# Survey drone that takes off vertically and cruises on a wing

## Who needs it and why
Survey firms map quarries, farms and pipelines where there is no runway. Integrators also buy the aircraft and fit their own camera. Multicopters land too soon, and hand-launched wings need a clear field.

## Goals
- Battery-electric, 2.4 m span
- Payload up to 1 kg, looking straight down
- 90 minutes in the air with 20 percent of the battery left
- Cruise near 20 m/s, top speed at least 28 m/s
- Vertical take-off and landing in 8 m/s of wind
- Upward thrust at least 1.5 times the take-off weight

## Limits
- Take-off mass 8 kg at most, with full payload
- Gusts and turns to 3.5 g
- Touchdown at 1.4 m/s without damage
- 0 to 40 °C, light rain, dust and grass
- Packs into a case of 1,300 x 500 x 500 mm inside

## In the field
- One person sets it up without tools
- Parts that look alike but work differently must not fit in each other's place
- The motors can be stopped at the aircraft and by radio
- Red light to port, green to starboard

## Must fit
- The customers' six-cell battery: 22.2 V, 27 Ah, 2.35 kg, 90 wide, 65 high, 208 to 213 mm long, changed without tools
- Standard camera: 300 g, body 62 x 58 x 44 mm, lens 46 mm across, four M3 holes on 50 x 46 mm, 12 V
- 2.4 GHz link to the ground station

## Business
- 100 aircraft a year
- Parts and assembly under €9,000, without battery and camera
- Tooling under €40,000 in all
- Processes and suppliers are open

## Design

## What 8 kg asks for

The aircraft weighs 78.5 N at its limit. Hover needs 19.6 N from each of four rotors, and the 1.5 reserve needs 118 N in all. A 3.5 g gust puts 275 N on the wing. A touchdown at 1.4 m/s brings 8 x 1.4² / 2 = 7.8 J.

The battery holds 22.2 x 27 = 599 Wh. After the 20 percent reserve and about 80 Wh for four minutes of hover, 400 Wh remain for cruise. Ninety minutes then allow some 265 W.

## Rising and cruising are different jobs

| Choice | Alternative | Why it loses |
|---|---|---|
| Four fixed lift rotors and one pusher | Tail-sitter | Upright, the 0.43 m² wing meets an 8 m/s wind with about 0.6 x 8² x 0.43 x 1.2 = 20 N, a quarter of the weight |
| | Tilting rotors | A lift propeller of 178 mm pitch must pass about 6,700 rpm at 20 m/s before it pushes, and each tilt needs a drive and a lock |
| Pusher at the tail | Propeller on the nose | The nose tip is 152 mm up, so a 165 mm blade would strike the ground |
| V-tail | Fin and tailplane | Three panels to plug on, not two |
| Formed skins on foam | Hand-laid carbon | Lighter, but its hours of layup work against the cost aim |

The price of this layout is about 0.8 kg of lift motors, controllers and propellers that idle in cruise.

Each lift motor drives a 356 mm propeller directly. Hover takes an estimated 0.37 N m against 0.45 rated. Full lift of 33 N takes 0.62 against a peak of 0.79. The pusher's 13 x 11 propeller needs an estimated 0.29 N m at 5,700 rpm in cruise, which is 173 W at the shaft. With 85 percent efficiency and 15 W of electronics that is about 220 W. Its motor is rated for 0.6 N m.

## Turning on the spot

Propeller drag alone gives little yaw, so each rotor is toed 9° away from the wing. For each newton of thrust, drag gives 18.7 N mm and the toe gives 380 x sin 9° = 59. The rotors also lean 5° outward, which takes away 320 x sin 5° = 28. The remaining 50 acts in the sense of the drag. I estimate 2.1 N m at full stick after the wings have twisted.

## A wing that unplugs

Each half wing slides on a 20 x 18 mm carbon joiner and an 8 mm incidence pin. One latch holds it, and the root connector mates by itself. At 3.5 g one panel lifts about 125 N at 0.48 m from the root. That is 60 N m, and 60,000 / 270 mm³ = 222 MPa in the joiner. A carbon tube with most of its fibres lengthwise stands some 500; the order does not name that lay-up yet, and must.

Skins of 0.5 mm polycarbonate would buckle if left free. Foam webs therefore hold them at least every 12.5 mm. The inner sleeve is wound at 45° and adds torsional stiffness.

Ailerons and ruddervators share one 40 mm profile on a tape hinge. Full pressure on an aileron at 32 m/s gives 627 Pa x 0.02 m² x 0.02 m = 0.25 N m. The servo is rated for 0.5, and its arm and horn are both 12 mm.

## Four arms, four sockets

The motor arms plug into couplings closed by nuts that are tightened by hand. Neighbouring rotors turn opposite ways, so a swapped arm would be dangerous. A second pin at 60, 90, 120 or 150° lets each arm enter only its own socket. A clocking pin lines it up before the contacts meet.

Propellers of both hands would fit one hub, and a wrong one would push its arm down. The hub screws therefore stand 12 mm apart on anticlockwise motors and 10 on clockwise ones: a wrong propeller misses each screw by 1 mm, with 0.1 of play. The clockwise motors' feet are tapped on a 22 mm circle instead of 25, so each motor fits only a mount of its own hand. The price is a second motor and mount; clamp plates and pods serve both hands.

## Standing on three points

Two front feet stand 250 mm apart, and a strut carries the tail. The front bow is a 4.76 mm leaf of 7075-T6 on rubber mounts. It yields at 440 N a foot: 440 x 103 mm / 90.6 mm³ = 500 MPa at the mounts. By then it has moved about 23 mm and taken 2 x 440 x 0.023 / 2 = 10 J.

The pusher's axis is 168 mm up and its blades reach 165, so a blade pointing down clears the ground by 3 mm. That keeps the legs short, but a blade that strikes grass or a stone throws splinters. The tail strut must be longer; its length and strength have to be worked out. The pusher never turns below 3 m, its controller parks the yoke level, and it is run up only on a stand.

## Current, heat and stopping

Four lift motors at 40 A and the pusher at 42 A make 202 A, against the battery's 270. The battery plug carries 160 A, and 300 A for 20 s.

The lift controllers sit on vented aluminium plates under the wing. They are sized for about two minutes of hover at each end of a flight, so a long hover needs a temperature check. Heavy leads stay inboard, and the compass sits 690 mm outboard of the nearest motor lead.

An arming switch cuts all five controllers. Its off contact must close to do so, so a broken lead cannot stop the motors in flight. The same broken lead would disable the switch. The power board therefore arms only after it has read the off contact closed, and then open as the on contact closes. A break in flight goes unseen, so the autopilot stops the motors at every touchdown; tests must show that it never takes a gust for one. The radio command and the battery plug remain.

## Pieces for 100 aircraft a year

| Pieces | Material | Process and what it asks |
|---|---|---|
| Fuselage shells, wing skins | PC | Formed in hollow tools and routed; 2° draft on the shells |
| Tail cone, tail panels, pods, hatches, root and boom ribs, frames | PA12 | Powder printing; no tools, but closed cells need ways out for powder |
| Bulkheads, floor, deck | Plywood | Laser-cut and varnished; flat, with slots that set them |
| Wing cores | Foam | Moulded with grooves; 1° draft |
| Control surfaces | ASA | One hollow profile, sawn |
| Leg bow | 7075-T6 | Laser-cut and rolled cold; inside radius 40 mm |
| Couplings, motor mounts | 6061-T6 | Turned, then milled or drilled |
| Firewall, payload holder, cooling plates | 5052-H32 | Laser-cut flat |
| Feet | EPDM | Pressed in a mould |

Motors, controllers, propellers, servos, latches, carbon tubes, autopilot, radio and connectors are bought.

## Building and opening it

Bulkheads, leg mount, floor and frames are bonded into the lower shell. The power board, tail cone and autopilot follow, then the upper shell. The wing's centre section is screwed on, and its leads are plugged through the hatches. The camera comes in from below on its own hatch, with four screws. The battery lifts out under the front hatch once its plug and two straps are undone, and foam buffers take up its length.

## Verdict on the brief

The model below does not yet have the longer strut, the lighter walls or the joiner's named lay-up. All three hold up its release.

- **Span:** met, 2.4 m.
- **Payload:** the holder is laid out for 1 kg on four dampers. At 3.5 g each takes 8.6 N, which the damper's rating has yet to confirm; see also the mass.
- **Take-off mass:** missed. The budget is 7.3 kg with the standard camera and exactly 8.0 kg with 1 kg. My estimate from the pieces is 8.13 kg, so payload falls to 0.87 kg where 8 kg must hold. Shells and printed pieces must lose 130 g, whatever the strut gains and a reserve, as 1 percent of error in the estimate is 81 g; which walls can be thinned has to be worked out.
- **Endurance:** about 109 minutes of cruise estimated; to be tested.
- **Cruise and top speed:** 21 m/s reckoned in cruise and 32 m/s estimated at the top; to be tested.
- **Thrust reserve:** 4 x 33 N, less the tilt, is 130 N, or 1.65 times 8 kg; to be tested.
- **Wind of 8 m/s:** to be tested, above all in yaw.
- **3.5 g:** the upper skin is the limit. At 4.2 g and 30 K of warmth I estimate 13 MPa against buckling at 15. To be load-tested.
- **Touchdown at 1.4 m/s:** 7.8 J against the bow's 10 with both feet down; to be drop-tested. One foot alone takes only about 5 J, so a tilted touchdown must be worked out before release, and the bow strengthened if it would yield. The printed tail strut is the weak link, near its strength at 1.6 m/s at its present length. The bow's cold-rolled knees keep some tension and need one preset press.
- **Weather:** gutters drain the hatch seams, but the motors have only varnish and bearing shields; to be tested, as are the open cooling slots in dust. 0 to 40 °C: not shown; the battery's output at 0 and the controllers' heat at 40 have to be worked out. Grass: missed, as a pusher blade that points down clears the ground by only 3 mm.
- **Case:** the longest pieces are about 1.15 m (fuselage) and 1.12 m (wing); the packing is to be tried.
- **Tool-free set-up:** met by latches, catches and hand nuts, as long as the propellers, which are screwed on, travel on their arms.
- **Look-alike parts:** met for the motor arms by their coded pins, and for the lift motors and propellers by the screw patterns of each hand.
- **Stopping, lights:** met by the radio command, the tip lights and the switch, whose lead is tested at each arming. The stop at touchdown, which backs the switch, is to be tested against gusts.
- **Battery, camera, radio link:** met; the bay is 216 mm long with its buffers. The holder has the camera's 50 x 46 mm holes, its 46 mm lens looks straight down through a 50 mm opening, and the board gives it 12 V. The radio works at 2.4 GHz.
- **Cost and tooling:** not costed; quotes for pieces, tools and assembly must settle both before release. Formed skins, printed nylon and the shared profile serve both aims.

design.py (build123d, millimetres) builds the pieces and their assembly, and ends with product, the parts list, where each made piece names the folder of its shop programs. Its other words: bodies: what moves as one, the first standing still; joins: how the copies of a body hold; joints: a tree, each at 0 in the pose drawn; stops: copies that meet at the end of a range; loops: pins that close a linkage; cables: drawn only; order: each copy with the way it comes from, and how far; show: about six seconds of the product at work; carries: the load of its use; yearly: how many are made in a year; spec: the ratings, loads, sizes and flows of such a product; drives: what moves each axis; tools: tool points with their payload; balances: it walks, flies, swims or balances. Part 1 of 5:

FILE: design.py
"""Lift-plus-cruise VTOL survey drone of 2.4 m span: four lift rotors on two booms, a V-tail and a pusher.
x runs to the port wing tip, y aft from the wing's leading edge, z up from the floor."""

import math
from functools import cache
from itertools import pairwise

from build123d import *


GLUE = 0.1  # bond line
RIM = 0.08  # each rim of two halves stands this far off their parting plane
SEAM = 0.2  # gap at the roots, and round what is plugged in
PLAY = 0.5  # round hatches and covers, and behind catches
PLY = 3
LEAD_IN = 0.5  # chamfer at the mouth of each printed seat of a tube, which is drilled to size
DRAFT = 2  # degrees, each way from a shell's widest line

PARTING = 152  # height of the widest line, where the two shells meet
HULL_WALL = 1.2
HULL = (  # y, half width, belly, back, height of the widest line, fullness below and above (2 is an ellipse)
    (-366, 0, PARTING, PARTING, PARTING, 2.2, 2.1),
    (-355, 19, 132, 170, PARTING, 2.3, 2.1),
    (-330, 36, 121, 188, PARTING, 2.4, 2.2),
    (-290, 52, 115, 209, PARTING, 2.6, 2.3),
    (-225, 68, 112, 229, PARTING, 2.9, 2.6),
    (-150, 77, 110, 242, PARTING, 3, 2.9),
    (-70, 80, 110, 248, PARTING, 3.1, 3.2),
    (100, 80, 110, 250, PARTING, 3.1, 3.3),
    (200, 78, 112, 248, PARTING, 3, 3.2),
    (280, 73, 114, 242, PARTING, 2.9, 3),
    (350, 65, 117, 232, PARTING, 2.8, 2.8),
    (425, 55, 121, 220, PARTING, 2.7, 2.7),
    (495, 46, 124, 210, PARTING, 2.6, 2.6),
    (600, 38, 129, 202, 159, 2.6, 2.6),
    (700, 33, 133, 199, 166, 2.6, 2.6),
    (766, 30, 137, 198, 168, 2.6, 2.6),
)
NOSE_Y, END_Y = HULL[0][0], HULL[-1][0]
HATCH_Y = (-285, -18, 256, 400)  # front hatch, centre section and rear hatch lie between these
SILL_Z, SILL_FRONT_Z, SILL_RAMP_Y = 198, 182, -268  # the edge that they stand on; it falls toward the nose
CONE_Y, CONE_LAP = 478, 8  # seam of the tail cone, and its spigot
PANEL_LINE = (1.2, 0.25)  # width and depth of the seam that runs on round the belly from the front hatch's rear edge
HATCH_LATCH_H = 9.2
HOOK_X, HOOK_REACH, HOOK_T = (13, 25), 8, 1.6  # two tongues on the front hatch hook under the nose's edge
GUTTER_W, GUTTER_BACK, GUTTER_T, GUTTER_FOOT, GUTTER_SAG = 8, 7, 0.8, 3, 8  # under the hatches' cross seams
INLET_Y, INLET_W = (-344, -280), 12  # cooling slot under the chin
DRAIN_Y, DRAIN_D = -264, 5  # hole behind it
BAY_Y, BAY_W, BAY_CORNER, LEDGE, SCREW_PAD = (57, 212), 102, 10, 6, (9, 2)  # hatch that carries the payload
CAMERA_Y, PORT_D, BEZEL_D, LENS_D = 116, 54, 62, 46
ANTENNA_Y, ANTENNA_D, ANTENNA_H, ANTENNA_SEAT, SMA_D = 95, 27, 60, 251, 6.35  # SMA 1/4-36
SWITCH_Y, SWITCH_SEAT, SWITCH_D = 205, 248.5, 12  # arming switch on the back

# Frames and equipment
FLOOR_Z, FLOOR_W, TONGUE_W, NOTCH = 123, 90, 40, 3  # floor and deck are notched over the bulkheads
DECK_Z, DECK_W, DECK_Y = 146, 76, 172
BULKHEADS = (  # y of the front face, top, opening's width, its sill, slot for the floor or the deck
    (-276, 176, TONGUE_W, FLOOR_Z, TONGUE_W),
    (-12, SILL_Z, 118, FLOOR_Z, FLOOR_W - 2 * NOTCH),
    (247, SILL_Z, 104, DECK_Z, DECK_W - 2 * NOTCH),
    (404, 196, DECK_W, DECK_Z, DECK_W - 2 * NOTCH),
)
FRAME_T, LAP_H, POST_W, RAIL_W, RAIL_T, LIP_H = 1, 12, 6, 5.5, 1.6, 3.5  # side frames
WING_SCREWS = [(x, y) for y in (-2.5, 240.5) for x in (56, -56)]  # M4; the centre section comes off only for repairs
WING_SEAT, WING_GRIP, PILLAR_D, LUG_H = SILL_Z + GLUE / 2, 4.5, 11.4, 11
GUSSET = (3.5, 36)  # under each lug, bonded to the bulkhead
BATTERY, BATTERY_Y, STRAP_Y, STRAP_W = (90, 210, 65), -168, (-213, -125), 20
BUFFER, BUFFER_GAP, BATTERY_PLAY = (10, 8, 60), 6, 2.5  # two foam buffers take up packs of 208 to 213; room at each side
STOP_Y, STOP_X, STOP_W, STOP_T, TENON = BATTERY_Y + BATTERY[1] / 2 + BUFFER_GAP, 33, 24, 1.6, (8, 3)  # behind the battery
BATTERY_PLUG, BATTERY_PLUG_AT, EAR_X, EAR_T = (20, 28, 14), (-56, 204), 18, 2  # QS9-S; y and z of its mating face
BOARD, BOARD_Y, BOARD_T, STANDOFF_H = (88, 96), 19, 2, 10
BOARD_HOLES = [(x * 39, y) for x in (-1, 1) for y in (-43, -17, 15)]
BOARD_PLUGS = {  # the plus and the minus pin of each connector
    "battery": ((-7, -38), (7, -38)),
    "port wing": ((37.5, -6.5), (37.5, 4.5)),
    "starboard wing": ((-37.5, -6.5), (-37.5, 4.5)),
    "pusher": ((24, 3), (16.8, 3)),
    "autopilot": ((-31, 41.5), (-21, 41.5)),
    "servos": ((-6, 41.5), (-2.04, 41.5)),
    "camera": ((18, 41.5), (20.5, 41.5)),
    "switch": ((31, 41.5), (36, 41.5)),  # on and off; the common pin lies between
}
BOARD_BORES = {"battery": 5.5, "port wing": 4.4, "starboard wing": 4.4}  # for 8 AWG, and the legs of an XT90
HOLDER, HOLDER_T, DAMPER_D, DAMPER_H = (88, 88), 1.9, 10, 12
DAMPER_SPOTS = [(x * 37, y * 37) for x in (-1, 1) for y in (-1, 1)]
CAMERA = (62, 58, 44)
CAMERA_HOLES = [(x * 25, y * 23) for x in (-1, 1) for y in (-1, 1)]
AUTOPILOT, AUTOPILOT_Y, PAD_T = (46, 77, 22), 215, 3
PORT_SIZE, PORT_PITCH, PORT_ROWS = (12, 4.5), 14, (25.5, 33.5)
PORTS = {  # the autopilot's keyed sockets, one for each lead: column and row; the rear hatch reaches the rear rows
    "port wing": (1, 1), "receiver": (0, 1), "starboard wing": (-1, 1), "port tail": (1, 2), "pusher": (0, 2), "starboard tail": (-1, 2),
    "camera": (0, -1), "radio": (-1, -1), "supply": (-1, -2), "servo rail": (1, -2),
}
RECEIVER, RECEIVER_AT, RADIO, RADIO_Z = (32, 48, 12), (-16, 296), (57, 38, 14), 155  # the radio stands in the nose, for the balance
NOSE_WAY_X, DUCT_TOP, DIPOLE, DIPOLE_FOOT = 48.5, 133, (5, 46), (8, 3)
DIPOLE_SPOTS = ((0, -336, DUCT_TOP), (-33, 380, DECK_Z + PLY))  # one of the radio's two antennas always sees past the battery

# The bow is a leaf spring: it tapers with its moment, and rocks on two rubber mounts, so that its middle bends too. With feet that slide freely
# it yields at 440 N a foot after 23 of travel, having taken 10 J: 8 kg at 1.6 m/s. The feet's scrub damps it, and adds to that
LEG_Y, LEG_W, LEG_TIP_W, LEG_T, LEG_SEAT = -95, 24, 10, 4.76, 107
LEG_KNEE_X, LEG_ANGLE, LEG_R = 48, 52, 40  # knees wide enough for hard 7075 to bend cold, which begin outboard of the spacers
LEG_SCREW_X, LEG_HOLE, LEG_PAD, LEG_MOUNT_W = 22, 4.5, (64, 28), 36  # the mounts, and their seat in the belly
CUSHION, CUSHION_SET, SPACER = (16, 22, 3), 2.6, (8, 10)  # each screw draws two cushions from 3 to 2.6, until it is tight on its spacer
FOOT_D, FOOT_L, FOOT_GRIP = 12, 24, 9
STRUT_Y, STRUT_SEAT, STRUT_FOOT_Y, STRUT_SCREW_Y, STRUT_TANG = 662, 129, 719, 640, (8, 18, 16)
STRUT_RIB_Y, STRUT_RIB_T = (632, 679), 3  # a rib at each end of the strut's seat takes the foot's moment to the cone's sides

# The cores' webs hold both skins at least every 12.5: such a strip buckles at 15 MPa in the upper skin, and at 13 in the lower. The upper carries
# 9 MPa at 4.2 g, the lower 5 in the hardest landing and 3.5 at -2 g, and 30 K of warmth against the carbon tubes adds 4 to each.
# In torsion the inner wing has 240 N m2: 70 from the skins, and 170 from the sleeve, which is wound at 45 degrees and bonded in both ribs
WING_Z, INCIDENCE = 229, 3
ROOT_X, TIP_X, HALF_SPAN = 82, 1120, 1200
ROOT_CHORD, TIP_FRONT, TIP_BACK, TIP_ROUND = 235, 21, 147, 112
THICK, CAMBER, EDGE = 0.13, 0.025, 0.6  # of the chord; half thickness of the trailing edge
SKIN, SHELL, PROFILE_WALL = 0.5, 0.8, 0.7  # wing skins; walls of small nylon shells, and of the control surfaces
CORE = SKIN + 0.15  # cores and ribs lie this far inside the outer face
SKIN_X = ROOT_X + SEAM
SLEEVE_Y, SLEEVE_Z, SLEEVE_D, SLEEVE_BORE, SLEEVE_END = 68, 4.4, 22, 22.225, 372  # its seats are drilled 7/8 in
JOINER_D, JOINER_BORE, JOINER_L = 20, 18, 2 * SLEEVE_END - 0.4
SPAR_Y, SPAR_Z, SPAR_D, SPAR_X = 45, 2.5, 12, (222, 880)
PIN_Y, PIN_Z, PIN_D, PIN_L = 165, 5, 8, 240  # incidence pin
RIB_X, RIB_Y = 225, (35, 83)  # ties the spar's end to the sleeve
CORE_X, CORE_CHORD, CORE_ROOF, CORE_DRAFT = (126, 1111), 0.93, 3.3, 1
LANE, CORE_WEB, CORE_RIBS, CORE_RIB_T = 12.5, 3.5, (510, 883), 4  # widest strip of skin between two webs
CRADLE_END = 190  # the inner core rides on the sleeve up to here
PACKERS = ((CORE_X[0], RIB_X - SEAM), (RIB_X + PLY + SEAM, 358.8))  # under the sleeve, where foam would be too thin
ROOT_WEBS = (22, 55, 80, 143, 190)  # in the root rib, which backs both skins up to the core
# Hollows of the cores: x, front and back at each end. Webs divide the cells into lanes, which go right through;
# the controllers' bay and the leads' ways are open below
INNER_CELLS = (
    ((130, 8.7, 53.2), (218, 10, 53.2)),
    ((232.5, 10.5, 35), (355, 13, 35)),
    ((130, 83, 143.5), (234, 83, 143.5)),
    ((130, 147, 207.5), (234, 147, 200)),
    ((238, 143, 199.5), (355, 143, 191)),
)
CONTROLLER_BAY = ((238, 76, 139), (362, 76, 139))
INNER_WAYS = (((120, 83, 127.5), (243, 83, 127.5)),)
OUTER_CELLS = (
    ((405, 14, 35), (881, 22.5, 35)),
    ((885, 23, 51), (1107, 27.5, 51)),
    ((405, 55, 79.5), (746, 55, 79.5)),
    ((405, 83, 95.5), (746, 83, 95.5)),
    ((405, 99, 189), (611, 99, 173)),
    ((615, 99, 135.5), (746, 99, 124.5)),
    ((828, 55, 83.4), (1107, 55, 83.4)),
    ((828, 87, 115), (983, 87, 104.5)),
    ((987, 87, 99.5), (1107, 87, 94)),
)
OUTER_WAYS = (((398, 83, 95.5), (760, 83, 95.5)), ((815, 71, 83.4), (1114, 71, 83.4)))
WAY_Y, WAY_Z = (129, 90), 4.5  # through the boom rib: the motors' leads, and those that run on outward
PLUG_Y, PLUG = 120, (12, 38, 12)  # root connector
LATCH_Y, LATCH_SLOPE, LATCH = 42, 8, (38, 13, 11)
COOLER_AT, VENT, VENT_PITCH = (299, 102.5), (42, 4), (52, 29)
COOLER, COOLER_T, COOLER_HOLES = (112, 41), 0.91, [(x * 52.5, y * 9) for x in (-1, 1) for y in (-1, 1)]  # plate round the vents
CONTROLLER, SENSOR, SENSOR_Y = (45, 26, 9), (18, 12, 7), 90
PITOT_X, PITOT_D, PITOT_L, HOSE_X = 765, 5, 46, 714
COMPASS, COMPASS_AT = (25, 18, 6), (1070, 58)  # in the starboard wing, 690 from the nearest motor lead
COMPASS_COVER, COMPASS_SCREW_X, COMPASS_LAND = (46, 26), 18.5, 3.5  # it is taped to a flush cover, and comes out with it
LENS_AT, LENS_ANGLE, LENS_RIM = (1153, 44), 43, 1  # the cut across the tip's corner that the position light's lens stands on

# Control surfaces: one drawn profile for all four, hinged on an aramid strip
SURFACE_CHORD, SURFACE_T, HINGE_GAP, STRIP_T, STRIP_W, REAR_SPAR_W = 40, 10.4, 1, 0.3, 15, 10
STRIP_SLOT, HINGE_NOSE = 0.6, (0.2, 0.7)  # both lips of each slot run up to the hinge line in a V, so that only 0.4 of the strip is free
AILERON_X, HORN_X, HINGE_Z, AILERON_THROW, RUDDER_THROW = 620, 808, 3, 20, 25
ARM_R, LINK_L, LINK_W, HORN_T, PEG_Y, PEG_D = 12, 55, 5, 2, (13, 22), 2.5  # linkage
HORN_OFFSET = -(LINK_W + HORN_T) / 2  # the horn stands beside the pushrod
SERVO, SERVO_Z, SERVO_NOSE, SERVO_FACE = (34, 30, 10), 6.4, 7.5, -7  # thin wing servo
LUG_SPOTS, LUG_T = ((-22, -11.5), (-22, 26.5)), 1.6
COVER_X, COVER_Y, COVER_T = (-49, 15), (-19, 42), 1
COVER_HOLES = [(x, y) for x in (-45, 11.5) for y in (-15, 38)]
BLISTER_W, BLISTER_H = 8, 12
COVER_VENT, COVER_VENTS = (9, 4), ((-42, -7), (-42, 16))
FRAME_WAY = (4.5, 14.5)  # y and z of the leads that pass over the aileron's servo

# V-tail: sizes in the plane of a panel, from the apex of the V. Panels are sintered nylon
TAIL_Z, TAIL_ANGLE = 160, 35
TAIL_ROOT, TAIL_ROUND_X, TAIL_TIP = 62, 280, 361
TAIL_FRONT, TAIL_SWEEP, TAIL_BACK, TAIL_ROUND, TAIL_THICK = 559, 0.2, 722, 92, 0.125
RUDDER_X, RUDDER_HORN_X = (63, 308), 158
ROD_Y, ROD_D, ROD_X, TAIL_WEB_Y, TAIL_RIBS = (598, 662), 6, (12, 107), 634, (215, 270)
TAIL_END, TAIL_LAP = RUDDER_X[1] + HINGE_GAP, 6  # the tip is bonded on after the panel has been blown clear of powder from both ends
TAIL_PLUG_Y, TAIL_PLUG = 641, (10, 9, 5)
CATCH_AT, CATCH_W, CATCH_T, BARB_H = (618, 7.7), 9, 2.2, 1.4  # its barb is a flush button, freed by 4 N
CATCH_X = (-18, -13, -5, 16, 26)  # from the panel's root: nose, both ends of the button, root of the spring, bonded end
CATCH_WINDOW, CATCH_DEPTH = (16.5, 18), 4.9
TAIL_COOLER_Y, TAIL_COOLER, TAIL_COOLER_HOLES = 535, (36, 100), ((0, -46), (0, 46))
TAIL_VENT, TAIL_VENT_PITCH, OUTLET_Y = (10, 36), (16, 44), 612

# Booms and lift rotors
BOOM_X, BOOM_Z, ROTOR_Y = 380, 206, (-255, 385)
# Each rotor leans outward by CANT, and away from the wing by TOE. Yaw, in N mm for each N of thrust: the propeller's drag gives 18.7,
# the toe 380 x sin 9 = 59 in the same sense, and the cant takes 320 x sin 5 = 28 away: 50 in the sense of the drag, 2.7 N m at full stick.
# Each wing then twists 0.8 degrees, which with the arms' bending costs 0.6: 2.1 N m remain
CANT, TOE = 5, 9
ARM_D, ARM_BORE = 20, 18
BOOM_D, BOOM_WALL, BOOM_BORE, BOOM_Y = 19.05, 0.9, 19.447, (-2, 215)
BOOM_SLOT_Y, BOOM_SLOT = 118, (8, 60)  # motor leads enter the boom here
FAIRING = ((1, 7, 12.6, 12.6), (22, 19, 13.6, 13.4), (60, 23, 14.4, 14.2), (150, 22, 14.2, 14), (190, 17, 13.2, 13), (212, 13, 12.6, 12.6))  # y, half width at the wing and at the axis, depth
SADDLE_Y, SADDLE_X, SADDLE_D, BOOM_RIB_W = (27, 160), 14, 8.4, 42  # four bosses pass through the skin and bear on the rib
SOCKET_SEAT, SOCKET_L, SOCKET_D, THREAD_D, THREAD_L = 24, 46, 22, 26, 9  # coupling, M26 x 1
SPIGOT_D, SPIGOT_L, FLANGE_D, FLANGE_T, CUFF_D, CUFF_L, CONTACT_D = 18, 19, 24.6, 3, 22.4, 21, 14
NUT_D, NUT_L, NUT_LIP = 30, 18.5, 2.5
KEY_D, KEY_Z, KEY_SLOT = 2, -7, 8.3  # the clocking pin, from the plug's flange: it is 3 deep in its slot when the contacts meet
CODES = (60, 90, 120, 150)  # a second pin stands at another angle for each rotor, so that an arm fits only its own socket
CONTACT_L, CONTACT_COLLAR, KEYWAY = 14, (17.6, 0.9), 1  # the pins and dowels clock the contacts too
DOWEL_BORE, SOCKET_DOWEL_Z, ARM_DOWEL = 2.05, 16, 10  # a dowel clocks and locks each bonded seat from the fairing to the motor
RING_D, CORD_D, SQUEEZE, SKIRT_L = 24, 1.5, 0.2, 4.5  # O-ring under the nut's skirt: it seals, and keeps the nut from shaking loose
MOUNT_D, PADDLE_Y, PADDLE_T, PADDLE_AT, COLLAR_D, COLLAR_Y, STUB_L = 28, (-14, 24), 4, (1, -2), 22, 29, 24  # motor mount
MOTOR_CIRCLE = 25  # four M3 on a 25 circle
POD_WALL, POD_MOUTH = 1, 49
POD_NECK = ((0, 28.5, -10.5, 19, 0, 4, 5), (12, 26.6, -11.5, 19, 0, 3.6, 5), (22, 22, -12.6, 18.5, 0, 3, 4), (32, 16, -12.6, 15, 0, 2.3, 2.6), (44, 12.4, -11.8, 12.2, 0, 2, 2), (54, 11.4, -11.4, 11.4, 0, 2, 2))
FRONT_POD = ((-28.5, 0, 0, 0, 0, 2.6, 3), (-27, 9, -4.5, 8, 0, 2.8, 3.4), (-24, 15.4, -7.5, 14, 0, 3.2, 4), (-18, 22, -9.5, 18, 0, 3.6, 5), (-9, 27, -10.5, 19, 0, 4, 5), *POD_NECK)
REAR_POD = ((-68, 0, 0, 0, 0, 2, 2), (-64, 3.5, -3.5, 4, 0, 2, 2), (-52, 9.5, -7, 10, 0, 2.3, 2.3), (-38, 17, -9, 16, 0, 2.8, 3), (-24, 23.6, -10, 18.5, 0, 3.4, 4.2), (-11, 27.4, -10.5, 19, 0, 4, 5), *POD_NECK)
LIFT_MOTOR = (46, 27, 40, 12, 4)  # bell, height to the seat, stator, stack, shaft
HUB_SCREW_X, HUB_D, HUB_T, PLATE_D, PLATE_T = 6, 24, 6.5, 20, 1.5  # two M3, 12 apart
HANDS = ("Anticlockwise", "Clockwise", "Clockwise", "Anticlockwise")  # front port, front starboard, rear port, rear starboard
FITS = {"Anticlockwise": (MOTOR_CIRCLE, HUB_SCREW_X), "Clockwise": (22, 5)}  # circle of the foot's screws and half the spacing of the hub's, so that neither hand fits in the other's place
BLADE_Z, RAKE = 4.2, 1.5  # the tips pass some 45 over the wing
LIFT_BLADE = ((9, 15, 0, 0.21), (22, 17, 6, 0.19), (32, 23, 17, 0.14), (44, 32, 24, 0.11), (57, 38, 25, 0.09), (90, 33, 18, 0.08), (130, 25, 13, 0.08), (165, 17, 10, 0.08), (178, 10, 9, 0.1))  # radius, chord, angle, thickness

# Pusher
PUSHER_Z, FIREWALL_Y, FIREWALL_T, FIREWALL_R, LEAD_WAY = 168, 723, 3.04, 25.5, 21.5
PUSHER_MOTOR = (42, 49, 35, 30, 5)
BLADE_X, YOKE_W, YOKE_T, YOKE_SEAT, ROOT_T, PIVOT_D = 18, 13, 3, 4, 5, 5
BLADE_FOLD = (-7, 4)  # the blades stand a little folded until the motor throws them straight
FOLD_ENDS = (-98, 93)  # where a blade meets the yoke
PUSHER_BLADE = ((23, 10, 0, 0.42), (31, 16, 16, 0.27), (44, 30, 36, 0.12), (57, 36, 36, 0.09), (90, 31, 26, 0.08), (125, 23, 19, 0.08), (155, 15, 16, 0.08), (165, 10, 15, 0.1))
PUSHER_CONTROLLER = (30, 62, 13)

# Fasteners
INSERT_L, PILOT_D, CLEAR_M3 = 4, 1.7, 3.4
UP = (Align.CENTER, Align.CENTER, Align.MIN)
DOWN = (Align.CENTER, Align.CENTER, Align.MAX)
CUT = Mode.SUBTRACT


# ---------------------------------------------------------------- Curves and lofted bodies

def sin(angle):
    return math.sin(math.radians(angle))


def cos(angle):
    return math.cos(math.radians(angle))


def steps(first, last, count):
    return [first + (last - first) * k / count for k in range(count + 1)]


def through(rows, at):
    """The row at a place, on smooth curves through the given rows that never overshoot them."""
    k = max([0] + [i for i in range(len(rows) - 1) if rows[i][0] <= at])
    h = rows[k + 1][0] - rows[k][0]
    t = (at - rows[k][0]) / h

    def slope(i, c):
        a, b = ((rows[j + 1][c] - rows[j][c]) / (rows[j + 1][0] - rows[j][0]) for j in (max(i - 1, 0), min(i, len(rows) - 2)))
        return 2 * a * b / (a + b) if a * b > 0 else 0

    return [(1 + 2 * t) * (1 - t) ** 2 * rows[k][c] + t * (1 - t) ** 2 * h * slope(k, c) + t * t * (3 - 2 * t) * rows[k + 1][c] + t * t * (t - 1) * h * slope(k + 1, c) for c in range(1, len(rows[0]))]


def station(rows, y, inset=0.0):
    """Half width, bottom, top, widest line and fullness of a round-nosed body at y, inset from its skin."""
    domed = [(math.sqrt(r[0] - rows[0][0]), *r[1:]) for r in rows]
    row = lambda at: through(domed, math.sqrt(max(at - rows[0][0], 0)))
    near = [(row(y + inset * sin(a)), inset * cos(a)) for a in (steps(-90, 90, 24) if inset else [0])]
    least, most = (min, max) if inset >= 0 else (max, min)
    return (least(r[0] - d for r, d in near), most(r[1] + d for r, d in near), least(r[2] - d for r, d in near), *row(y)[3:])


def arch(y, half, high, mid, full):
    """Half a section: from the widest line over the top (or under the bottom) and back."""
    lean = min(math.tan(math.radians(DRAFT)) * abs(high) / half, 0.2)
    reach = lambda a: (abs(cos(a)) ** full + abs(sin(a)) ** full) ** (-1 / full)
    points = [Vector(half * reach(a) * cos(a) * (1 - lean * reach(a) * sin(a)), y, mid + high * reach(a) * sin(a)) for a in steps(0, 180, 12)]
    ways = [Vector(-lean * half, 0, way * high) * (math.pi / 12) for way in (1, -1)]
    return Edge.make_spline(points, ways, parameters=list(range(13)), scale=False)


def section(rows, y, inset=0.0):
    half, bottom, top, mid, below, above = station(rows, y, inset)
    return Wire([arch(y, half, top - mid, mid, above), arch(y, half, bottom - mid, mid, below)])


@cache
def body(rows, inset=0.0, first=None, last=None):
    """The solid through a table of sections, from its nose or from first, to last."""
    last = rows[-1][0] if last is None else last
    if first is None:
        nose = rows[0][0] + inset
        places = [nose + (last - nose) * (0.35 * t * t * (3 - 2 * t) + 0.65 * t * t) for t in steps(math.sqrt(0.25 / (last - nose)), 1, max(round((last - nose) / 22), 26))]
    else:
        places = steps(first, last, max(round((last - first) / 25), 4))
    return Solid.make_loft([section(rows, y, inset) for y in places])


def hull(inset=0.0, first=None, last=None):
    return body(HULL, inset, first, last)


def half_width(y, z, inset=0.0):
    """Of the fuselage, above its widest line."""
    half, _, top, mid, _, full = station(HULL, y, inset)
    return (half - math.tan(math.radians(DRAFT)) * (z - mid)) * (1 - ((z - mid) / (top - mid)) ** full) ** (1 / full)


def belly_z(x, y):
    half, bottom, _, mid, full, _ = station(HULL, y)
    return mid - (mid - bottom) * (1 - (abs(x) / half) ** full) ** (1 / full)


def foil_point(u, chord, side, thick=THICK, camber=CAMBER, inset=0.0, edge=EDGE):
    """A point of a NACA four-digit aerofoil at u of its chord, on the upper (1) or lower (-1) face."""
    def at(r):
        v = r * r
        half = 5 * thick * (0.2969 * r - 0.126 * v - 0.3516 * v**2 + 0.2843 * v**3 - 0.1036 * v**4)
        return Vector(v * chord, chord * (4 * camber * v * (1 - v) + side * half) + side * edge * v)

    r = math.sqrt(u)
    way = (at(r + 1e-4) - at(r)).normalized()
    p = at(r) + Vector(way.Y, -way.X) * side * inset
    return p.X, p.Y


def chord_steps(last=1.0):
    return [last * (1 - cos(a)) / (1 - cos(140)) for a in steps(0, 140, 14)]


def foil(x, front, back, inset=0.0, last=1.0, belly=0.0, **shape):
    """A closed aerofoil in the plane x, cut off square at last of its chord; belly deepens its underside."""
    points = []
    for side, places in ((-1, chord_steps(last)[:0:-1]), (1, chord_steps(last))):
        for u in places:
            y, z = foil_point(u, back - front, side, inset=inset, **shape)
            points.append(Vector(x, front + y, z - (side < 0) * belly * min(1, 3 * math.sqrt(u)) * (1 - 0.4 * u)))
    return Wire([Edge.make_spline(points, parameters=list(range(len(points)))), Edge.make_line(points[-1], points[0])])


def rounded_off(x, start, end, depth):
    return depth * (1 - math.sqrt(1 - (0.99 * max(x - start, 0) / (end - start)) ** 2))


def wing_edges(x):
    t = (x - ROOT_X) / (TIP_X - ROOT_X)
    return TIP_FRONT * t, ROOT_CHORD + (TIP_BACK - ROOT_CHORD) * t


def tip_edges(x):
    front, back = wing_edges(x)
    return front + rounded_off(x, TIP_X, HALF_SPAN, TIP_ROUND), back


def tail_edges(x):
    return TAIL_FRONT + TAIL_SWEEP * (x - TAIL_ROOT) + rounded_off(x, TAIL_ROUND_X, TAIL_TIP, TAIL_ROUND), TAIL_BACK


def wing_z(x, y, side, inset=0.0):
    front, back = wing_edges(x)
    return foil_point((y - front) / (back - front), back - front, side, inset=inset)[1]


@cache
def wing(first, last, inset=0.0, chord=1.0):
    return Solid.make_loft([foil(x, *wing_edges(x), inset, chord) for x in steps(first, last, 3)])


def tail_foil(x):
    return foil(x, *tail_edges(x), thick=TAIL_THICK, camber=0)


def skin_line(x, side, inset=0.0):
    """One face of a wing skin at x, from its rim, which lies a bond line off the plane of the chords, to the trailing edge."""
    front, back = wing_edges(x)
    points = [foil_point(u, back - front, side, inset=inset) for u in chord_steps(1 - 1.1 * inset / (back - front))]
    points = [Vector(x, front + y, side * max(side * z, RIM)) for y, z in points]
    return Edge.make_spline(points, parameters=list(range(len(points))))


def skin_section(x, side):
    outer, inner = skin_line(x, side), skin_line(x, side, SKIN)
    rim = [outer @ 1, *[Vector(x, (outer @ 1).Y - ahead, side * RIM) for ahead in (0, SKIN - GLUE)], inner @ 1]
    return Wire([outer, *Wire.make_polygon(rim, close=False).edges(), inner, Edge.make_line(inner @ 0, outer @ 0)])


def blade(rows):
    """A propeller blade along x, its leading edge toward -y."""
    radii = [rows[0][0] + (rows[-1][0] - rows[0][0]) * t ** 1.4 for t in steps(0, 1, 14)]
    sections = []
    for r in radii:
        chord, angle, thick = through(rows, r)
        front = -(4 + 0.14 * chord)
        sections.append(foil(r, front, front + chord, thick=thick, camber=0.02, edge=0.25).rotate(Axis.X, -angle))
    return Solid.make_loft(sections)


def slab(x=(-2000, 2000), y=(-2000, 2000), z=(-2000, 2000)):
    """The room between pairs of planes."""
    return Solid.make_box(x[1] - x[0], y[1] - y[0], z[1] - z[0], Plane((x[0], y[0], z[0])))


def rod(d, start, end):
    return Solid.make_cylinder(d / 2, (Vector(end) - Vector(start)).length, Plane(start, z_dir=Vector(end) - Vector(start)))


def along_x(d, y, z, first, last):
    return rod(d, (first, y, z), (last, y, z))


def seat_bore(d, mouth, end):
    """A tube's seat, with a lead-in at its mouth."""
    with BuildPart() as bore:
        add(rod(d, mouth, end))
        with Locations(Plane(mouth, z_dir=Vector(end) - Vector(mouth))):
            Cone(d / 2 + LEAD_IN, d / 2, LEAD_IN, align=UP)
    return bore.part


def seat_along_x(d, y, z, mouth, end):
    return seat_bore(d, (mouth, y, z), (end, y, z))


def prism(size, grow, low, high, corner=3):
    """A rounded rectangle, grown all round, between two heights."""
    with BuildPart() as piece:
        with BuildSketch(Plane.XY.offset(low)):
            RectangleRounded(size[0] + 2 * grow, size[1] + 2 * grow, corner + grow)
        extrude(amount=high - low)
    return piece.part


def mirrored(part):
    with BuildPart() as twin:
        add(part.mirror(Plane.YZ))
    return twin.part


# ---------------------------------------------------------------- Places

def other(place):
    """The same place on the starboard side, for a piece that is symmetric in its x, or mirrored."""
    p = Plane(place)
    return Plane((-p.origin.X, p.origin.Y, p.origin.Z), x_dir=(p.x_dir.X, -p.x_dir.Y, -p.x_dir.Z), z_dir=(-p.z_dir.X, p.z_dir.Y, p.z_dir.Z)).location


def both(*places, turn=(0, 0, 0)):
    """Port and starboard of each place; turn brings round a piece that is symmetric in another plane."""
    return [twin for place in places for twin in (place, other(place) * Rot(*turn))]


def spot(place, x=0, y=0, z=0):
    return tuple(round(v, 3) for v in (place * Pos(x, y, z)).position)


def way(place, x=0, y=0, z=0):
    return tuple(round(v, 5) for v in (place * Pos(x, y, z)).position - place.position)


def on_back(y, toward):
    """A hatch latch's place at a seam on the fuselage's back: +y is the way its bolt shoots."""
    top = lambda at: station(HULL, at)[2]
    return Pos(0, y, top(y)) * Rot(math.degrees(math.atan2(top(y + 3) - top(y - 3), 6)), 0, 0) * Rot(0, 0, 90 - 90 * toward)


def servo_place(hinge, droop, underside):
    """The plane of a servo cover under a hinge; underside(y) is the skin's height, from the hinge."""
    fore, aft = -LINK_L + COVER_Y[0] + 9, -LINK_L + COVER_Y[1] - 9
    tilt = math.degrees(math.atan2(underside(aft) - underside(fore), aft - fore))
    z = underside(fore) + (-LINK_L - fore) * math.tan(math.radians(tilt))
    pin_y, pin_z = (ARM_R - SERVO_Z) * sin(tilt), z - (ARM_R - SERVO_Z) * cos(tilt)
    y = -ARM_R * sin(droop) - math.sqrt(LINK_L**2 - (pin_z + ARM_R * cos(droop)) ** 2) - pin_y
    return hinge * Pos(0, y, z) * Rot(tilt, 0, 0)


def under_wing(x, y):
    """The plane that lies on the wing's underside round a point."""
    point = lambda dx, dy: Vector(x + dx, y + dy, wing_z(x + dx, y + dy, -1))
    across, aft = point(50, 0) - point(-50, 0), point(0, 15) - point(0, -15)
    return Plane(point(0, 0), x_dir=across, z_dir=across.cross(aft)).location


def under_tail(y):
    """The plane of a flat on the belly."""
    bottom = lambda at: station(HULL, at)[1]
    return Pos(0, y, bottom(y) + HULL_WALL / 2) * Rot(math.degrees(math.atan2(bottom(y + 40) - bottom(y - 40), 80)), 0, 0)


def link_place(servo, surface):
    """From the pin of the servo's arm, along +y to the pin of the horn."""
    start, end = (servo * Pos(0, 0, SERVO_Z - ARM_R)).position, (surface * Pos(0, 0, -ARM_R)).position
    return Plane(start, x_dir=Plane(servo).x_dir, z_dir=Plane(servo).x_dir.cross(end - start)).location


FLIP, TO_X, TO_Y = Rot(180, 0, 0), Rot(0, 90, 0), Rot(-90, 0, 0)
WING = Pos(0, 0, WING_Z) * Rot(-INCIDENCE, 0, 0)
TAIL = Pos(0, 0, TAIL_Z) * Rot(0, -TAIL_ANGLE, 0)
BOOM = Pos(BOOM_X, 0, BOOM_Z)
CANTED = BOOM * Rot(0, CANT, 0)
PADDLE = Pos(0, *PADDLE_AT) * Rot(TOE, 0, 0)  # the face that a lift motor stands on, from its arm's axis
HINGE_SWEEP = math.degrees(math.atan2(ROOT_CHORD - TIP_BACK, TIP_X - ROOT_X))
DROOP = math.degrees(math.asin(HINGE_Z / SURFACE_CHORD))
HINGE_Y = wing_edges(HORN_X)[1] - SURFACE_CHORD
RUDDER_Y = TAIL_BACK - SURFACE_CHORD
WING_HINGE = Pos(HORN_X, HINGE_Y, HINGE_Z) * Rot(0, 0, -HINGE_SWEEP)
TAIL_HINGE = Pos(RUDDER_HORN_X, RUDDER_Y, 0)
AILERON = WING_HINGE * Rot(-DROOP, 0, 0)
AILERON_SPAN = [(x - HORN_X) / cos(HINGE_SWEEP) for x in (AILERON_X + HINGE_GAP, TIP_X - HINGE_GAP)]
RUDDER_SPAN = [x - RUDDER_HORN_X for x in RUDDER_X]
HORN_CHORD = TAIL_BACK - tail_edges(RUDDER_HORN_X)[0]
WING_SERVO = servo_place(WING_HINGE, DROOP, lambda y: wing_z(HORN_X, HINGE_Y + y, -1) - HINGE_Z)
TAIL_SERVO = servo_place(TAIL_HINGE, 0, lambda y: foil_point(1 + (y - SURFACE_CHORD) / HORN_CHORD, HORN_CHORD, -1, TAIL_THICK, 0)[1])
WING_LATCH = Pos(SKIN_X, LATCH_Y, wing_z(ROOT_X + LATCH[0] / 2, LATCH_Y, 1)) * Rot(LATCH_SLOPE, 0, 0)
LATCH_WAYS = (-1, 1, -1, 1)
HATCH_LATCHES = [on_back(y, toward) for y, toward in zip(HATCH_Y, LATCH_WAYS)]
LENS = Pos(*LENS_AT, 1.5) * Rot(0, 0, LENS_ANGLE) * Rot(90, 0, 0)
PITOT = Pos(PITOT_X, wing_edges(PITOT_X)[0] - SEAM, 0)
AIRSPEED = Pos(SKIN_X + 1 + SENSOR[0] / 2, SENSOR_Y, WAY_Z - SENSOR[2] / 2)
WING_PLATE, TAIL_PLATE, COMPASS_BAY = under_wing(*COOLER_AT), under_tail(TAIL_COOLER_Y), under_wing(*COMPASS_AT)
COMPASS_SCREWS = [(side * COMPASS_SCREW_X, 0) for side in (1, -1)]
SADDLE_GRIP = 11.5  # from a saddle screw's head to its insert
SADDLE_SPOTS = [(BOOM_X + side * SADDLE_X, y, wing_z(BOOM_X, y, -1, CORE) + 1) for y in SADDLE_Y for side in (-1, 1)]
BOOM_DOWELS = (BOOM_Y[0] + SOCKET_SEAT - SOCKET_DOWEL_Z, SADDLE_Y[0] + 2, BOOM_Y[1] - SOCKET_SEAT + SOCKET_DOWEL_Z)  # front socket, fairing, rear socket
MOTOR_SPOTS = {hand: [(circle / 2 * cos(a), circle / 2 * sin(a)) for a in (45, 135, 225, 315)] for hand, (circle, _) in FITS.items()}
POD_SPOTS = [((x + u) / 2, (y + v) / 2) for (x, y), (u, v) in zip(*MOTOR_SPOTS.values())]  # midway, for the screws of either hand
FIREWALL_SPOTS = [(FIREWALL_R * cos(a), FIREWALL_R * sin(a)) for a in (45, 135, 225, 315)]
FIREWALL = Pos(0, FIREWALL_Y, PUSHER_Z) * TO_Y
FLOOR_TOP, DECK_TOP = FLOOR_Z + PLY, DECK_Z + PLY
BOARD_SPOTS, DAMPERS = [(x, y + BOARD_Y) for x, y in BOARD_HOLES], [(x, y + CAMERA_Y) for x, y in DAMPER_SPOTS]
BAY_SCREWS = [(x, y, round(belly_z(x, y) + 2.2, 1)) for x, _ in DAMPER_SPOTS[::2] for y in (BAY_Y[0] + LEDGE, BAY_Y[1] - LEDGE)]
EAR_SPOTS = [(side * EAR_X, BATTERY_PLUG_AT[0] + BATTERY_PLUG[0] / 2, BATTERY_PLUG_AT[1] - BATTERY_PLUG[2] / 2) for side in (1, -1)]
LEG_LENGTH = (LEG_SEAT - LEG_T / 2 - FOOT_D / 2) / sin(LEG_ANGLE)
FOOT = Pos(LEG_KNEE_X, 0, -LEG_T / 2) * Rot(0, LEG_ANGLE, 0) * Pos(LEG_LENGTH, 0, 0)


# ---------------------------------------------------------------- Fuselage

def sill(y):
    return SILL_FRONT_Z + (SILL_Z - SILL_FRONT_Z) * min(max(y - SILL_RAMP_Y, 0) / (HATCH_Y[1] - SILL_RAMP_Y), 1)


def along_sill(first, last, low, high):
    """The room between two heights over the sills."""
    places = [first, *[y for y in (SILL_RAMP_Y, HATCH_Y[1]) if first < y < last], last]
    outline = [Vector(-120, y, sill(y) + low) for y in places] + [Vector(-120, y, sill(y) + high) for y in places[::-1]]
    return Solid.extrude(Face(Wire.make_polygon(outline)), (240, 0, 0))


def panel_line():
    """A V round the fuselage, which runs out above its skin."""
    (wide, deep), y = PANEL_LINE, HATCH_Y[1]
    with BuildPart() as line:
        add(slab((-99, 99), (y - wide, y + wide), (100, 300)))
        add(Solid.make_loft([section(HULL, y + k * wide, deep * (1 - 2 * abs(k))) for k in (-1, 0, 1)], ruled=True), mode=CUT)
    return line.part


def hull_shell(side):
    with BuildPart() as shell:
        add(hull(0, None, CONE_Y + 12))
        add(hull(HULL_WALL, None, CONE_Y + 12), mode=CUT)
        add(slab(y=(NOSE_Y - 9, CONE_Y - RIM), z=sorted((PARTING + side * RIM, PARTING + side * 200))), mode=Mode.INTERSECT)
        add(panel_line(), mode=CUT)
    return shell.part


def belly_openings():
    """The plan of the cooling slot, the drain, the payload's hatch and the slot for the leg mount's pad."""
    with BuildSketch() as plan:
        with Locations((0, sum(INLET_Y) / 2)):
            SlotOverall(INLET_Y[1] - INLET_Y[0], INLET_W, rotation=90)
        with Locations((0, DRAIN_Y)):
            Circle(DRAIN_D / 2)
        with Locations((0, sum(BAY_Y) / 2)):
            RectangleRounded(BAY_W + 2 * PLAY, BAY_Y[1] - BAY_Y[0] + 2 * PLAY, BAY_CORNER + PLAY)
        with Locations((0, LEG_Y)):
            RectangleRounded(LEG_PAD[0] + 2 * PLAY, LEG_PAD[1] + 2 * PLAY, 2 + PLAY)
    return plan.sketch


def make_lower_shell():
    openings = belly_openings()
    with BuildPart() as shell:
        add(hull_shell(-1))
        extrude(openings, amount=PARTING - 5, mode=CUT)
    return shell.part


def make_upper_shell():
    with BuildPart() as shell:
        add(hull_shell(1))
        add(along_sill(HATCH_Y[0], HATCH_Y[3], 0, 100), mode=CUT)
    return shell.part


@cache
def side_frame(bay):
    """Laps the seam of the shells and stiffens the sill from one bulkhead to the next."""
    first, last = BULKHEADS[bay][0] + PLY + GLUE, BULKHEADS[bay + 1][0] - GLUE
    ends, face = (first - 10, last + 10), HULL_WALL + 0.15
    lugs = [(x, y) for x, y in WING_SCREWS if x > 0 and first < y < last]
    with BuildPart() as web:
        add([slab((0, 99), (first, last), (PARTING - LAP_H / 2, PARTING + LAP_H / 2)), along_sill(first, last, -LAP_H * 2 / 3, -GLUE)])
        for y in steps(first, last - POST_W, 2):
            add(slab((0, 99), (y, y + POST_W), (PARTING, sill(y) - 2)))
        add(hull(face + FRAME_T, *ends), mode=CUT)
    with BuildPart() as rail:
        add(along_sill(first, last, -GLUE - RAIL_T, -GLUE))
        add(hull(face + RAIL_W, *ends), mode=CUT)
        add(slab((0, BATTERY[0] / 2 + BATTERY_PLAY), (NOSE_Y, STOP_Y)), mode=CUT)  # the battery lifts straight out
    with BuildPart() as lip:
        add(along_sill(max(first, HATCH_Y[bay] + GUTTER_W + PLAY + (bay == 0) * HOOK_REACH), min(last, HATCH_Y[bay + 1] - GUTTER_W - PLAY), -1, LIP_H))
        add(hull(HULL_WALL + PLAY, *ends), mode=Mode.INTERSECT)
        add(hull(HULL_WALL + PLAY + FRAME_T, *ends), mode=CUT)
    with BuildPart() as frame:
        add([web.part, rail.part])
        if bay == 0:  # its last post steps round the back of the panel line
            add(slab((0, 99), (HATCH_Y[1] - 4, last), (PARTING - LAP_H / 2, sill(last) - 1)) - hull(face + FRAME_T + PLAY, *ends))
            add(slab((0, 99), (HATCH_Y[1] - 2.5, HATCH_Y[1] + 2.5), (100, 300)) - hull(face + PLAY, *ends), mode=CUT)
        for x, y in lugs:
            add(slab((x - PILLAR_D / 2, 99), (max(y - 7, first), min(y + 7, last)), (WING_SEAT - LUG_H, WING_SEAT)))
            end = min(first, last, key=lambda at: abs(at - y))
            add(slab((x + 3, 99), sorted((end, end + math.copysign(GUSSET[0], y - end))), (WING_SEAT - GUSSET[1], WING_SEAT - 2)))
            add(rod(5, (x, y, PARTING + 20), (x, y, WING_SEAT + 1)), mode=CUT)
        add(hull(face, *ends), mode=Mode.INTERSECT)
        if not lugs:
            add(lip.part)
        add(slab((0, 99)), mode=Mode.INTERSECT)
    return frame.part


def make_port_front_frame():
    return side_frame(0)


def make_port_middle_frame():
    return side_frame(1)


def make_port_rear_frame():
    return side_frame(2)


def make_starboard_front_frame():
    return mirrored(side_frame(0))


def make_starboard_middle_frame():
    return mirrored(side_frame(1))


def make_starboard_rear_frame():
    return mirrored(side_frame(2))


def hatch(first, last, latches):
    ends = (first - 10, last + 10)
    with BuildPart() as lid:
        add(hull(0, *ends))
        add(hull(HULL_WALL, ends[0] - 5, ends[1] + 5), mode=CUT)
        add(along_sill(first + PLAY, last - PLAY, GLUE, 100), mode=Mode.INTERSECT)
        for place in latches:
            add(place * slab((-9, 9), (-43.5, -2), (-4.5, 0.3)))
            add(place * slab((-5.1, 5.1), (-40.4, -4), (-9, 5)), mode=CUT)
            add(place * slab((-3.3, 3.3), (-5, 1), (-9, -HULL_WALL)), mode=CUT)
    return lid.part


def make_front_hatch():
    """Goes on nose first: the air cannot lift its leading edge, whatever the front bolt does."""
    y, under = HATCH_Y[0], HULL_WALL + 0.3
    with BuildPart() as hook:
        add(hull(HULL_WALL / 2, y - 20, y + 20))
        add(slab(HOOK_X, (y - HOOK_REACH, y + GUTTER_W), (SILL_FRONT_Z, 300)), mode=Mode.INTERSECT)
        add(hull(under + HOOK_T, y - 22, y + 22), mode=CUT)
        add(slab((0, 99), (y - 12, y + PLAY), (SILL_FRONT_Z, 300)) - hull(under, y - 24, y + 24), mode=CUT)
    with BuildPart() as lid:
        add(hatch(*HATCH_Y[:2], HATCH_LATCHES[:2]))
        add([hook.part, hook.part.mirror(Plane.YZ)])
    return lid.part


def make_rear_hatch():
    return hatch(*HATCH_Y[2:], HATCH_LATCHES[2:])


def gutter(k, face, back=GUTTER_BACK):
    """Lies under a hatch's cross seam, below the latch's bolt, and leads the rain out at the sills."""
    y = HATCH_Y[k]
    ends = (y - 20, y + 20)
    across = lambda first, last: slab((-99, 99), sorted((y + LATCH_WAYS[k] * first, y + LATCH_WAYS[k] * last)), (100, 300))
    floor = lambda inset: hull(inset, *ends).translate((0, 0, -GUTTER_SAG))
    with BuildPart() as trough:
        add(across(GUTTER_T - GUTTER_W, back))
        add(floor(GUTTER_FOOT), mode=CUT)
    with BuildPart() as over_lip:
        add(across(-GUTTER_W - 1, 0))
        add(hull(HULL_WALL + PLAY, *ends), mode=CUT)
    with BuildPart() as channel:
        add(across(-GUTTER_W, back + GUTTER_T))
        add(floor(GUTTER_FOOT + GUTTER_T), mode=CUT)
        add(trough.part, mode=CUT)
        if face > HULL_WALL:  # a flange to bond it by
            add(across(back, back + LEDGE) - hull(face + GUTTER_T, *ends))
        add(hull(face, *ends), mode=Mode.INTERSECT)
        add(over_lip.part, mode=CUT)
        add(HATCH_LATCHES[k] * slab((-10, 10), (-20, 0), (-HATCH_LATCH_H - PLAY, 5)), mode=CUT)
        add(along_sill(*ends, GLUE / 2, 100), mode=Mode.INTERSECT)
    return channel.part


def make_nose_gutter():
    """Wider than the others, and its rear lip lower, for the hatch's tongues."""
    y = HATCH_Y[0]
    with BuildPart() as channel:
        add(gutter(0, HULL_WALL + 0.15, HOOK_REACH + 1.5))
        add(slab((-99, 99), (y, y + 20), (PARTING, 300)) - hull(HULL_WALL + HOOK_T + 2, y - 22, y + 22), mode=CUT)
    return channel.part


def make_rear_gutter():
    return gutter(3, HULL_WALL + 0.15)


def bay_prism(grow, top):
    return Pos(0, sum(BAY_Y) / 2) * prism((BAY_W, BAY_Y[1] - BAY_Y[0]), grow, 100, top, BAY_CORNER)

def make_payload_hatch():
    """Carries the payload on its dampers, and drops out of the belly with it."""
    ends = (BAY_Y[0] - 20, BAY_Y[1] + 20)
    (_, front, low), (_, back, high) = BAY_SCREWS[:2]
    with BuildPart() as fittings:  # posts of the dampers, pads of the screws and the ribs between them
        for x, _, _ in BAY_SCREWS[::2]:
            with BuildSketch(Plane.YZ.offset(x)):
                Polygon((front, 100), (back, 100), (back, high + 1.5), (back - LEDGE, high + 1.5), (DAMPERS[1][1], FLOOR_Z), (DAMPERS[0][1], FLOOR_Z), (front + LEDGE, low + 1.5), (front, low + 1.5), align=None)
            extrude(amount=0.75, both=True)
        for x, y in DAMPERS:
            add(rod(DAMPER_D - 1.5, (x, y, 100), (x, y, FLOOR_TOP)))
        for x, y, z in BAY_SCREWS:
            add(rod(SCREW_PAD[0], (x, y, 100), (x, y, z + SCREW_PAD[1])))
        add(hull(HULL_WALL / 2, *ends), mode=Mode.INTERSECT)
    with BuildPart() as lid:
        add(hull(0, *ends))
        add(hull(HULL_WALL, ends[0] - 5, ends[1] + 5), mode=CUT)
        add(bay_prism(0, PARTING), mode=Mode.INTERSECT)
        add(fittings.part)
        add(rod(PORT_D, (0, CAMERA_Y, 100), (0, CAMERA_Y, PARTING)), mode=CUT)
        for x, y in DAMPERS:
            add(rod(4, (x, y, FLOOR_TOP - 8), (x, y, FLOOR_TOP)), mode=CUT)
        for x, y, z in BAY_SCREWS:
            add(rod(CLEAR_M3, (x, y, 100), (x, y, FLOOR_Z)), mode=CUT)
            add(rod(6.2, (x, y, 100), (x, y, z)), mode=CUT)
    return lid.part


def make_payload_frame():
    """Stiffens the belly round the payload's hatch, takes its screws, and carries the floor's end."""
    ends, face = (BAY_Y[0] - 20, BAY_Y[1] + 20), HULL_WALL + 0.15
    with BuildPart() as frame:
        add(bay_prism(LEDGE, PARTING - 20))
        add(hull(face + FRAME_T, *ends), mode=CUT)
        add(bay_prism(FRAME_T - LEDGE, FLOOR_Z))
        add(slab((-FLOOR_W / 2 + 5, FLOOR_W / 2 - 5), (BAY_Y[0], BAY_Y[0] + LEDGE), (FLOOR_Z - FRAME_T, FLOOR_Z)))
        add(bay_prism(-LEDGE, PARTING), mode=CUT)
        for x, y, z in BAY_SCREWS:
            add(rod(SCREW_PAD[0] + 2, (x, y, z + SCREW_PAD[1]), (x, y, FLOOR_Z)))
            add(rod(SCREW_PAD[0] + 2 * PLAY, (x, y, 100), (x, y, z + SCREW_PAD[1])), mode=CUT)
            add(rod(4, (x, y, 100), (x, y, PARTING)), mode=CUT)
        add(hull(face, *ends), mode=Mode.INTERSECT)
    return frame.part


def make_battery_stop():
    """Stands in the floor and under both sills' rails."""
    top = sill(STOP_Y) - RAIL_T - 2 * GLUE
    with BuildPart() as stop:
        add(along_sill(STOP_Y, STOP_Y + STOP_W, -RAIL_T - 2 * GLUE - STOP_T, -RAIL_T - 2 * GLUE))
        add(hull(HULL_WALL + FRAME_T + 0.3, STOP_Y - 20, STOP_Y + 50), mode=Mode.INTERSECT)
        add(slab((-BATTERY[0] / 2, BATTERY[0] / 2), (STOP_Y, STOP_Y + FRAME_T), (top - 10, top - 0.5)))
        for x in (STOP_X, -STOP_X):
            add(slab((x - TENON[0] / 2 - 1, x + TENON[0] / 2 + 1), (STOP_Y, STOP_Y + FRAME_T), (FLOOR_TOP, top - 1)))
            add(slab((x - FRAME_T / 2, x + FRAME_T / 2), (STOP_Y, STOP_Y + 9), (FLOOR_TOP, top - 0.5)))
            add(slab((x - TENON[0] / 2, x + TENON[0] / 2), (STOP_Y, STOP_Y + TENON[1]), (FLOOR_Z, FLOOR_TOP + 6)))
        for x, y, z in EAR_SPOTS:
            add(rod(8, (x, y, z - 8), (x, y, z)))
        x, y, z = EAR_SPOTS[0]
        add(slab((-x, x), (y - 1, y + 1), (top, z)))
        for x, y, z in EAR_SPOTS:
            add(rod(4, (x, y, z - 9), (x, y, z)), mode=CUT)
    return stop.part


def make_battery_buffer():
    """Drawn flat: its x runs from the stop's post toward the battery, which rides down its ramp."""
    wide, thick, high = BUFFER
    with BuildPart() as buffer:
        with BuildSketch():
            Polygon((0, 0), (thick, 0), (thick, high - 12), (thick - 5, high), (0, high), align=None)
        extrude(amount=wide)
    return buffer.part


def wing_stub(inset=0.0):
    """The wing's root, flaring into the fuselage's shoulder."""
    sections = []
    for x in steps(ROOT_X - 2 * inset, 22, 14):
        flare, sag = (math.tanh(((ROOT_X - x) / run) ** 2) for run in (24, 14))
        sections.append(foil(x, -14 * flare, ROOT_CHORD + 12 * flare, inset, 0.9 if inset else 1, 15 * sag, thick=THICK * ROOT_CHORD / (ROOT_CHORD + 34 * flare)))
    return WING * Solid.make_loft(sections)


def make_centre_section():
    ends = (HATCH_Y[1] - 10, HATCH_Y[2] + 10)
    stub, room = wing_stub(), wing_stub(HULL_WALL)
    with BuildPart() as fittings:  # seats of the sleeve, the incidence pin, the root connector and the latch
        add(along_x(SLEEVE_D + 4, SLEEVE_Y, SLEEVE_Z, ROOT_X - 16, ROOT_X - 1))
        add(along_x(PIN_D + 4, PIN_Y, PIN_Z, ROOT_X - 16, ROOT_X - 1))
        add(slab((ROOT_X - PLUG[0] + 2, ROOT_X - 1), (PLUG_Y - PLUG[1] / 2 - 2, PLUG_Y + PLUG[1] / 2 + 2), (WAY_Z - 8, WAY_Z + 8)))
        add(WING_LATCH * slab((-17, -1.2), (-6, 6), (-9, -0.8)))
    with BuildPart() as openings:
        add(seat_along_x(SLEEVE_BORE, SLEEVE_Y, SLEEVE_Z, ROOT_X, 30))
        add(seat_along_x(PIN_D + SEAM, PIN_Y, PIN_Z, ROOT_X, 30))
        add(slab((30, 99), (PLUG_Y - PLUG[1] / 2 - GLUE, PLUG_Y + PLUG[1] / 2 + GLUE), (WAY_Z - PLUG[2] / 2 - GLUE, WAY_Z + PLUG[2] / 2 + GLUE)))
        add(WING_LATCH * slab((-15, 5), (-4, 4), (-3.4 - PLAY, 9)))
        add(WING_LATCH * slab((-15, PLAY - 6.1), (-4, 4), (-7.5, 0)))
    with BuildPart() as frames:  # a rail along each sill, and hoops that hang it on the sleeve and the pin
        add(slab((-99, 99), (BULKHEADS[1][0] + PLY + 1, BULKHEADS[2][0] - 1), (SILL_Z - 5, SILL_Z + 14)))
        for y in (SLEEVE_Y, PIN_Y):
            add(slab((-99, 99), (y - 8, y + 8), (SILL_Z, 300)))
        add(hull(HULL_WALL / 2, *ends), mode=Mode.INTERSECT)
        add(hull(3.2, *ends), mode=CUT)
    with BuildPart() as pillars:  # for the screws that hold it down
        for x, y in WING_SCREWS:
            add(rod(PILLAR_D, (x, y, SILL_Z - 1), (x, y, 300)))
            add(slab(sorted((x, 2 * x)), (y - 2, y + 2), (SILL_Z - 1, 300)))
        add(hull(HULL_WALL / 3, *ends), mode=Mode.INTERSECT)
    with BuildPart() as centre:
        add(hull(0, *ends))
        add([stub, stub.mirror(Plane.YZ)])
        add(hull(HULL_WALL, ends[0] - 5, ends[1] + 5), mode=CUT)
        add(room, mode=CUT)
        add(room.mirror(Plane.YZ), mode=CUT)
        add(frames.part)
        add(pillars.part)
        add(slab(y=HATCH_Y[1:3], z=(WING_SEAT, 300)), mode=Mode.INTERSECT)
        add([gutter(k, HULL_WALL / 2) for k in (1, 2)])
        for x, y in WING_SCREWS:
            add(rod(4.5, (x, y, SILL_Z - 1), (x, y, 300)), mode=CUT)
            add(rod(PILLAR_D - 3, (x, y, WING_SEAT + WING_GRIP), (x, y, 300)), mode=CUT)
        for side in (lambda shape: shape, lambda shape: shape.mirror(Plane.YZ)):
            add(side(WING * fittings.part))
            add(side(WING * openings.part), mode=CUT)
        with Locations((0, ANTENNA_Y, ANTENNA_SEAT)):
            Cylinder(ANTENNA_D / 2, 4, align=DOWN)
            Hole(SMA_D / 2 + GLUE, 6)
        with Locations((0, SWITCH_Y, SWITCH_SEAT)):
            Cylinder(SWITCH_D / 2 + 2.5, 4, align=DOWN)
            Hole(SWITCH_D / 2 + GLUE / 2, 6)
    return centre.part


def tail_stub(inset=0.0):
    sections = []
    for x in steps(TAIL_ROOT - SEAM - 2 * inset, 14, 6):
        front, back = tail_edges(x)
        flare = ((TAIL_ROOT - x) / 30) ** 2
        sections.append(foil(x, front - 7 * flare, back + 2 * flare, inset, 0.86 if inset else 1, thick=TAIL_THICK * (1 + 0.1 * flare), camber=0))
    return TAIL * Solid.make_loft(sections)
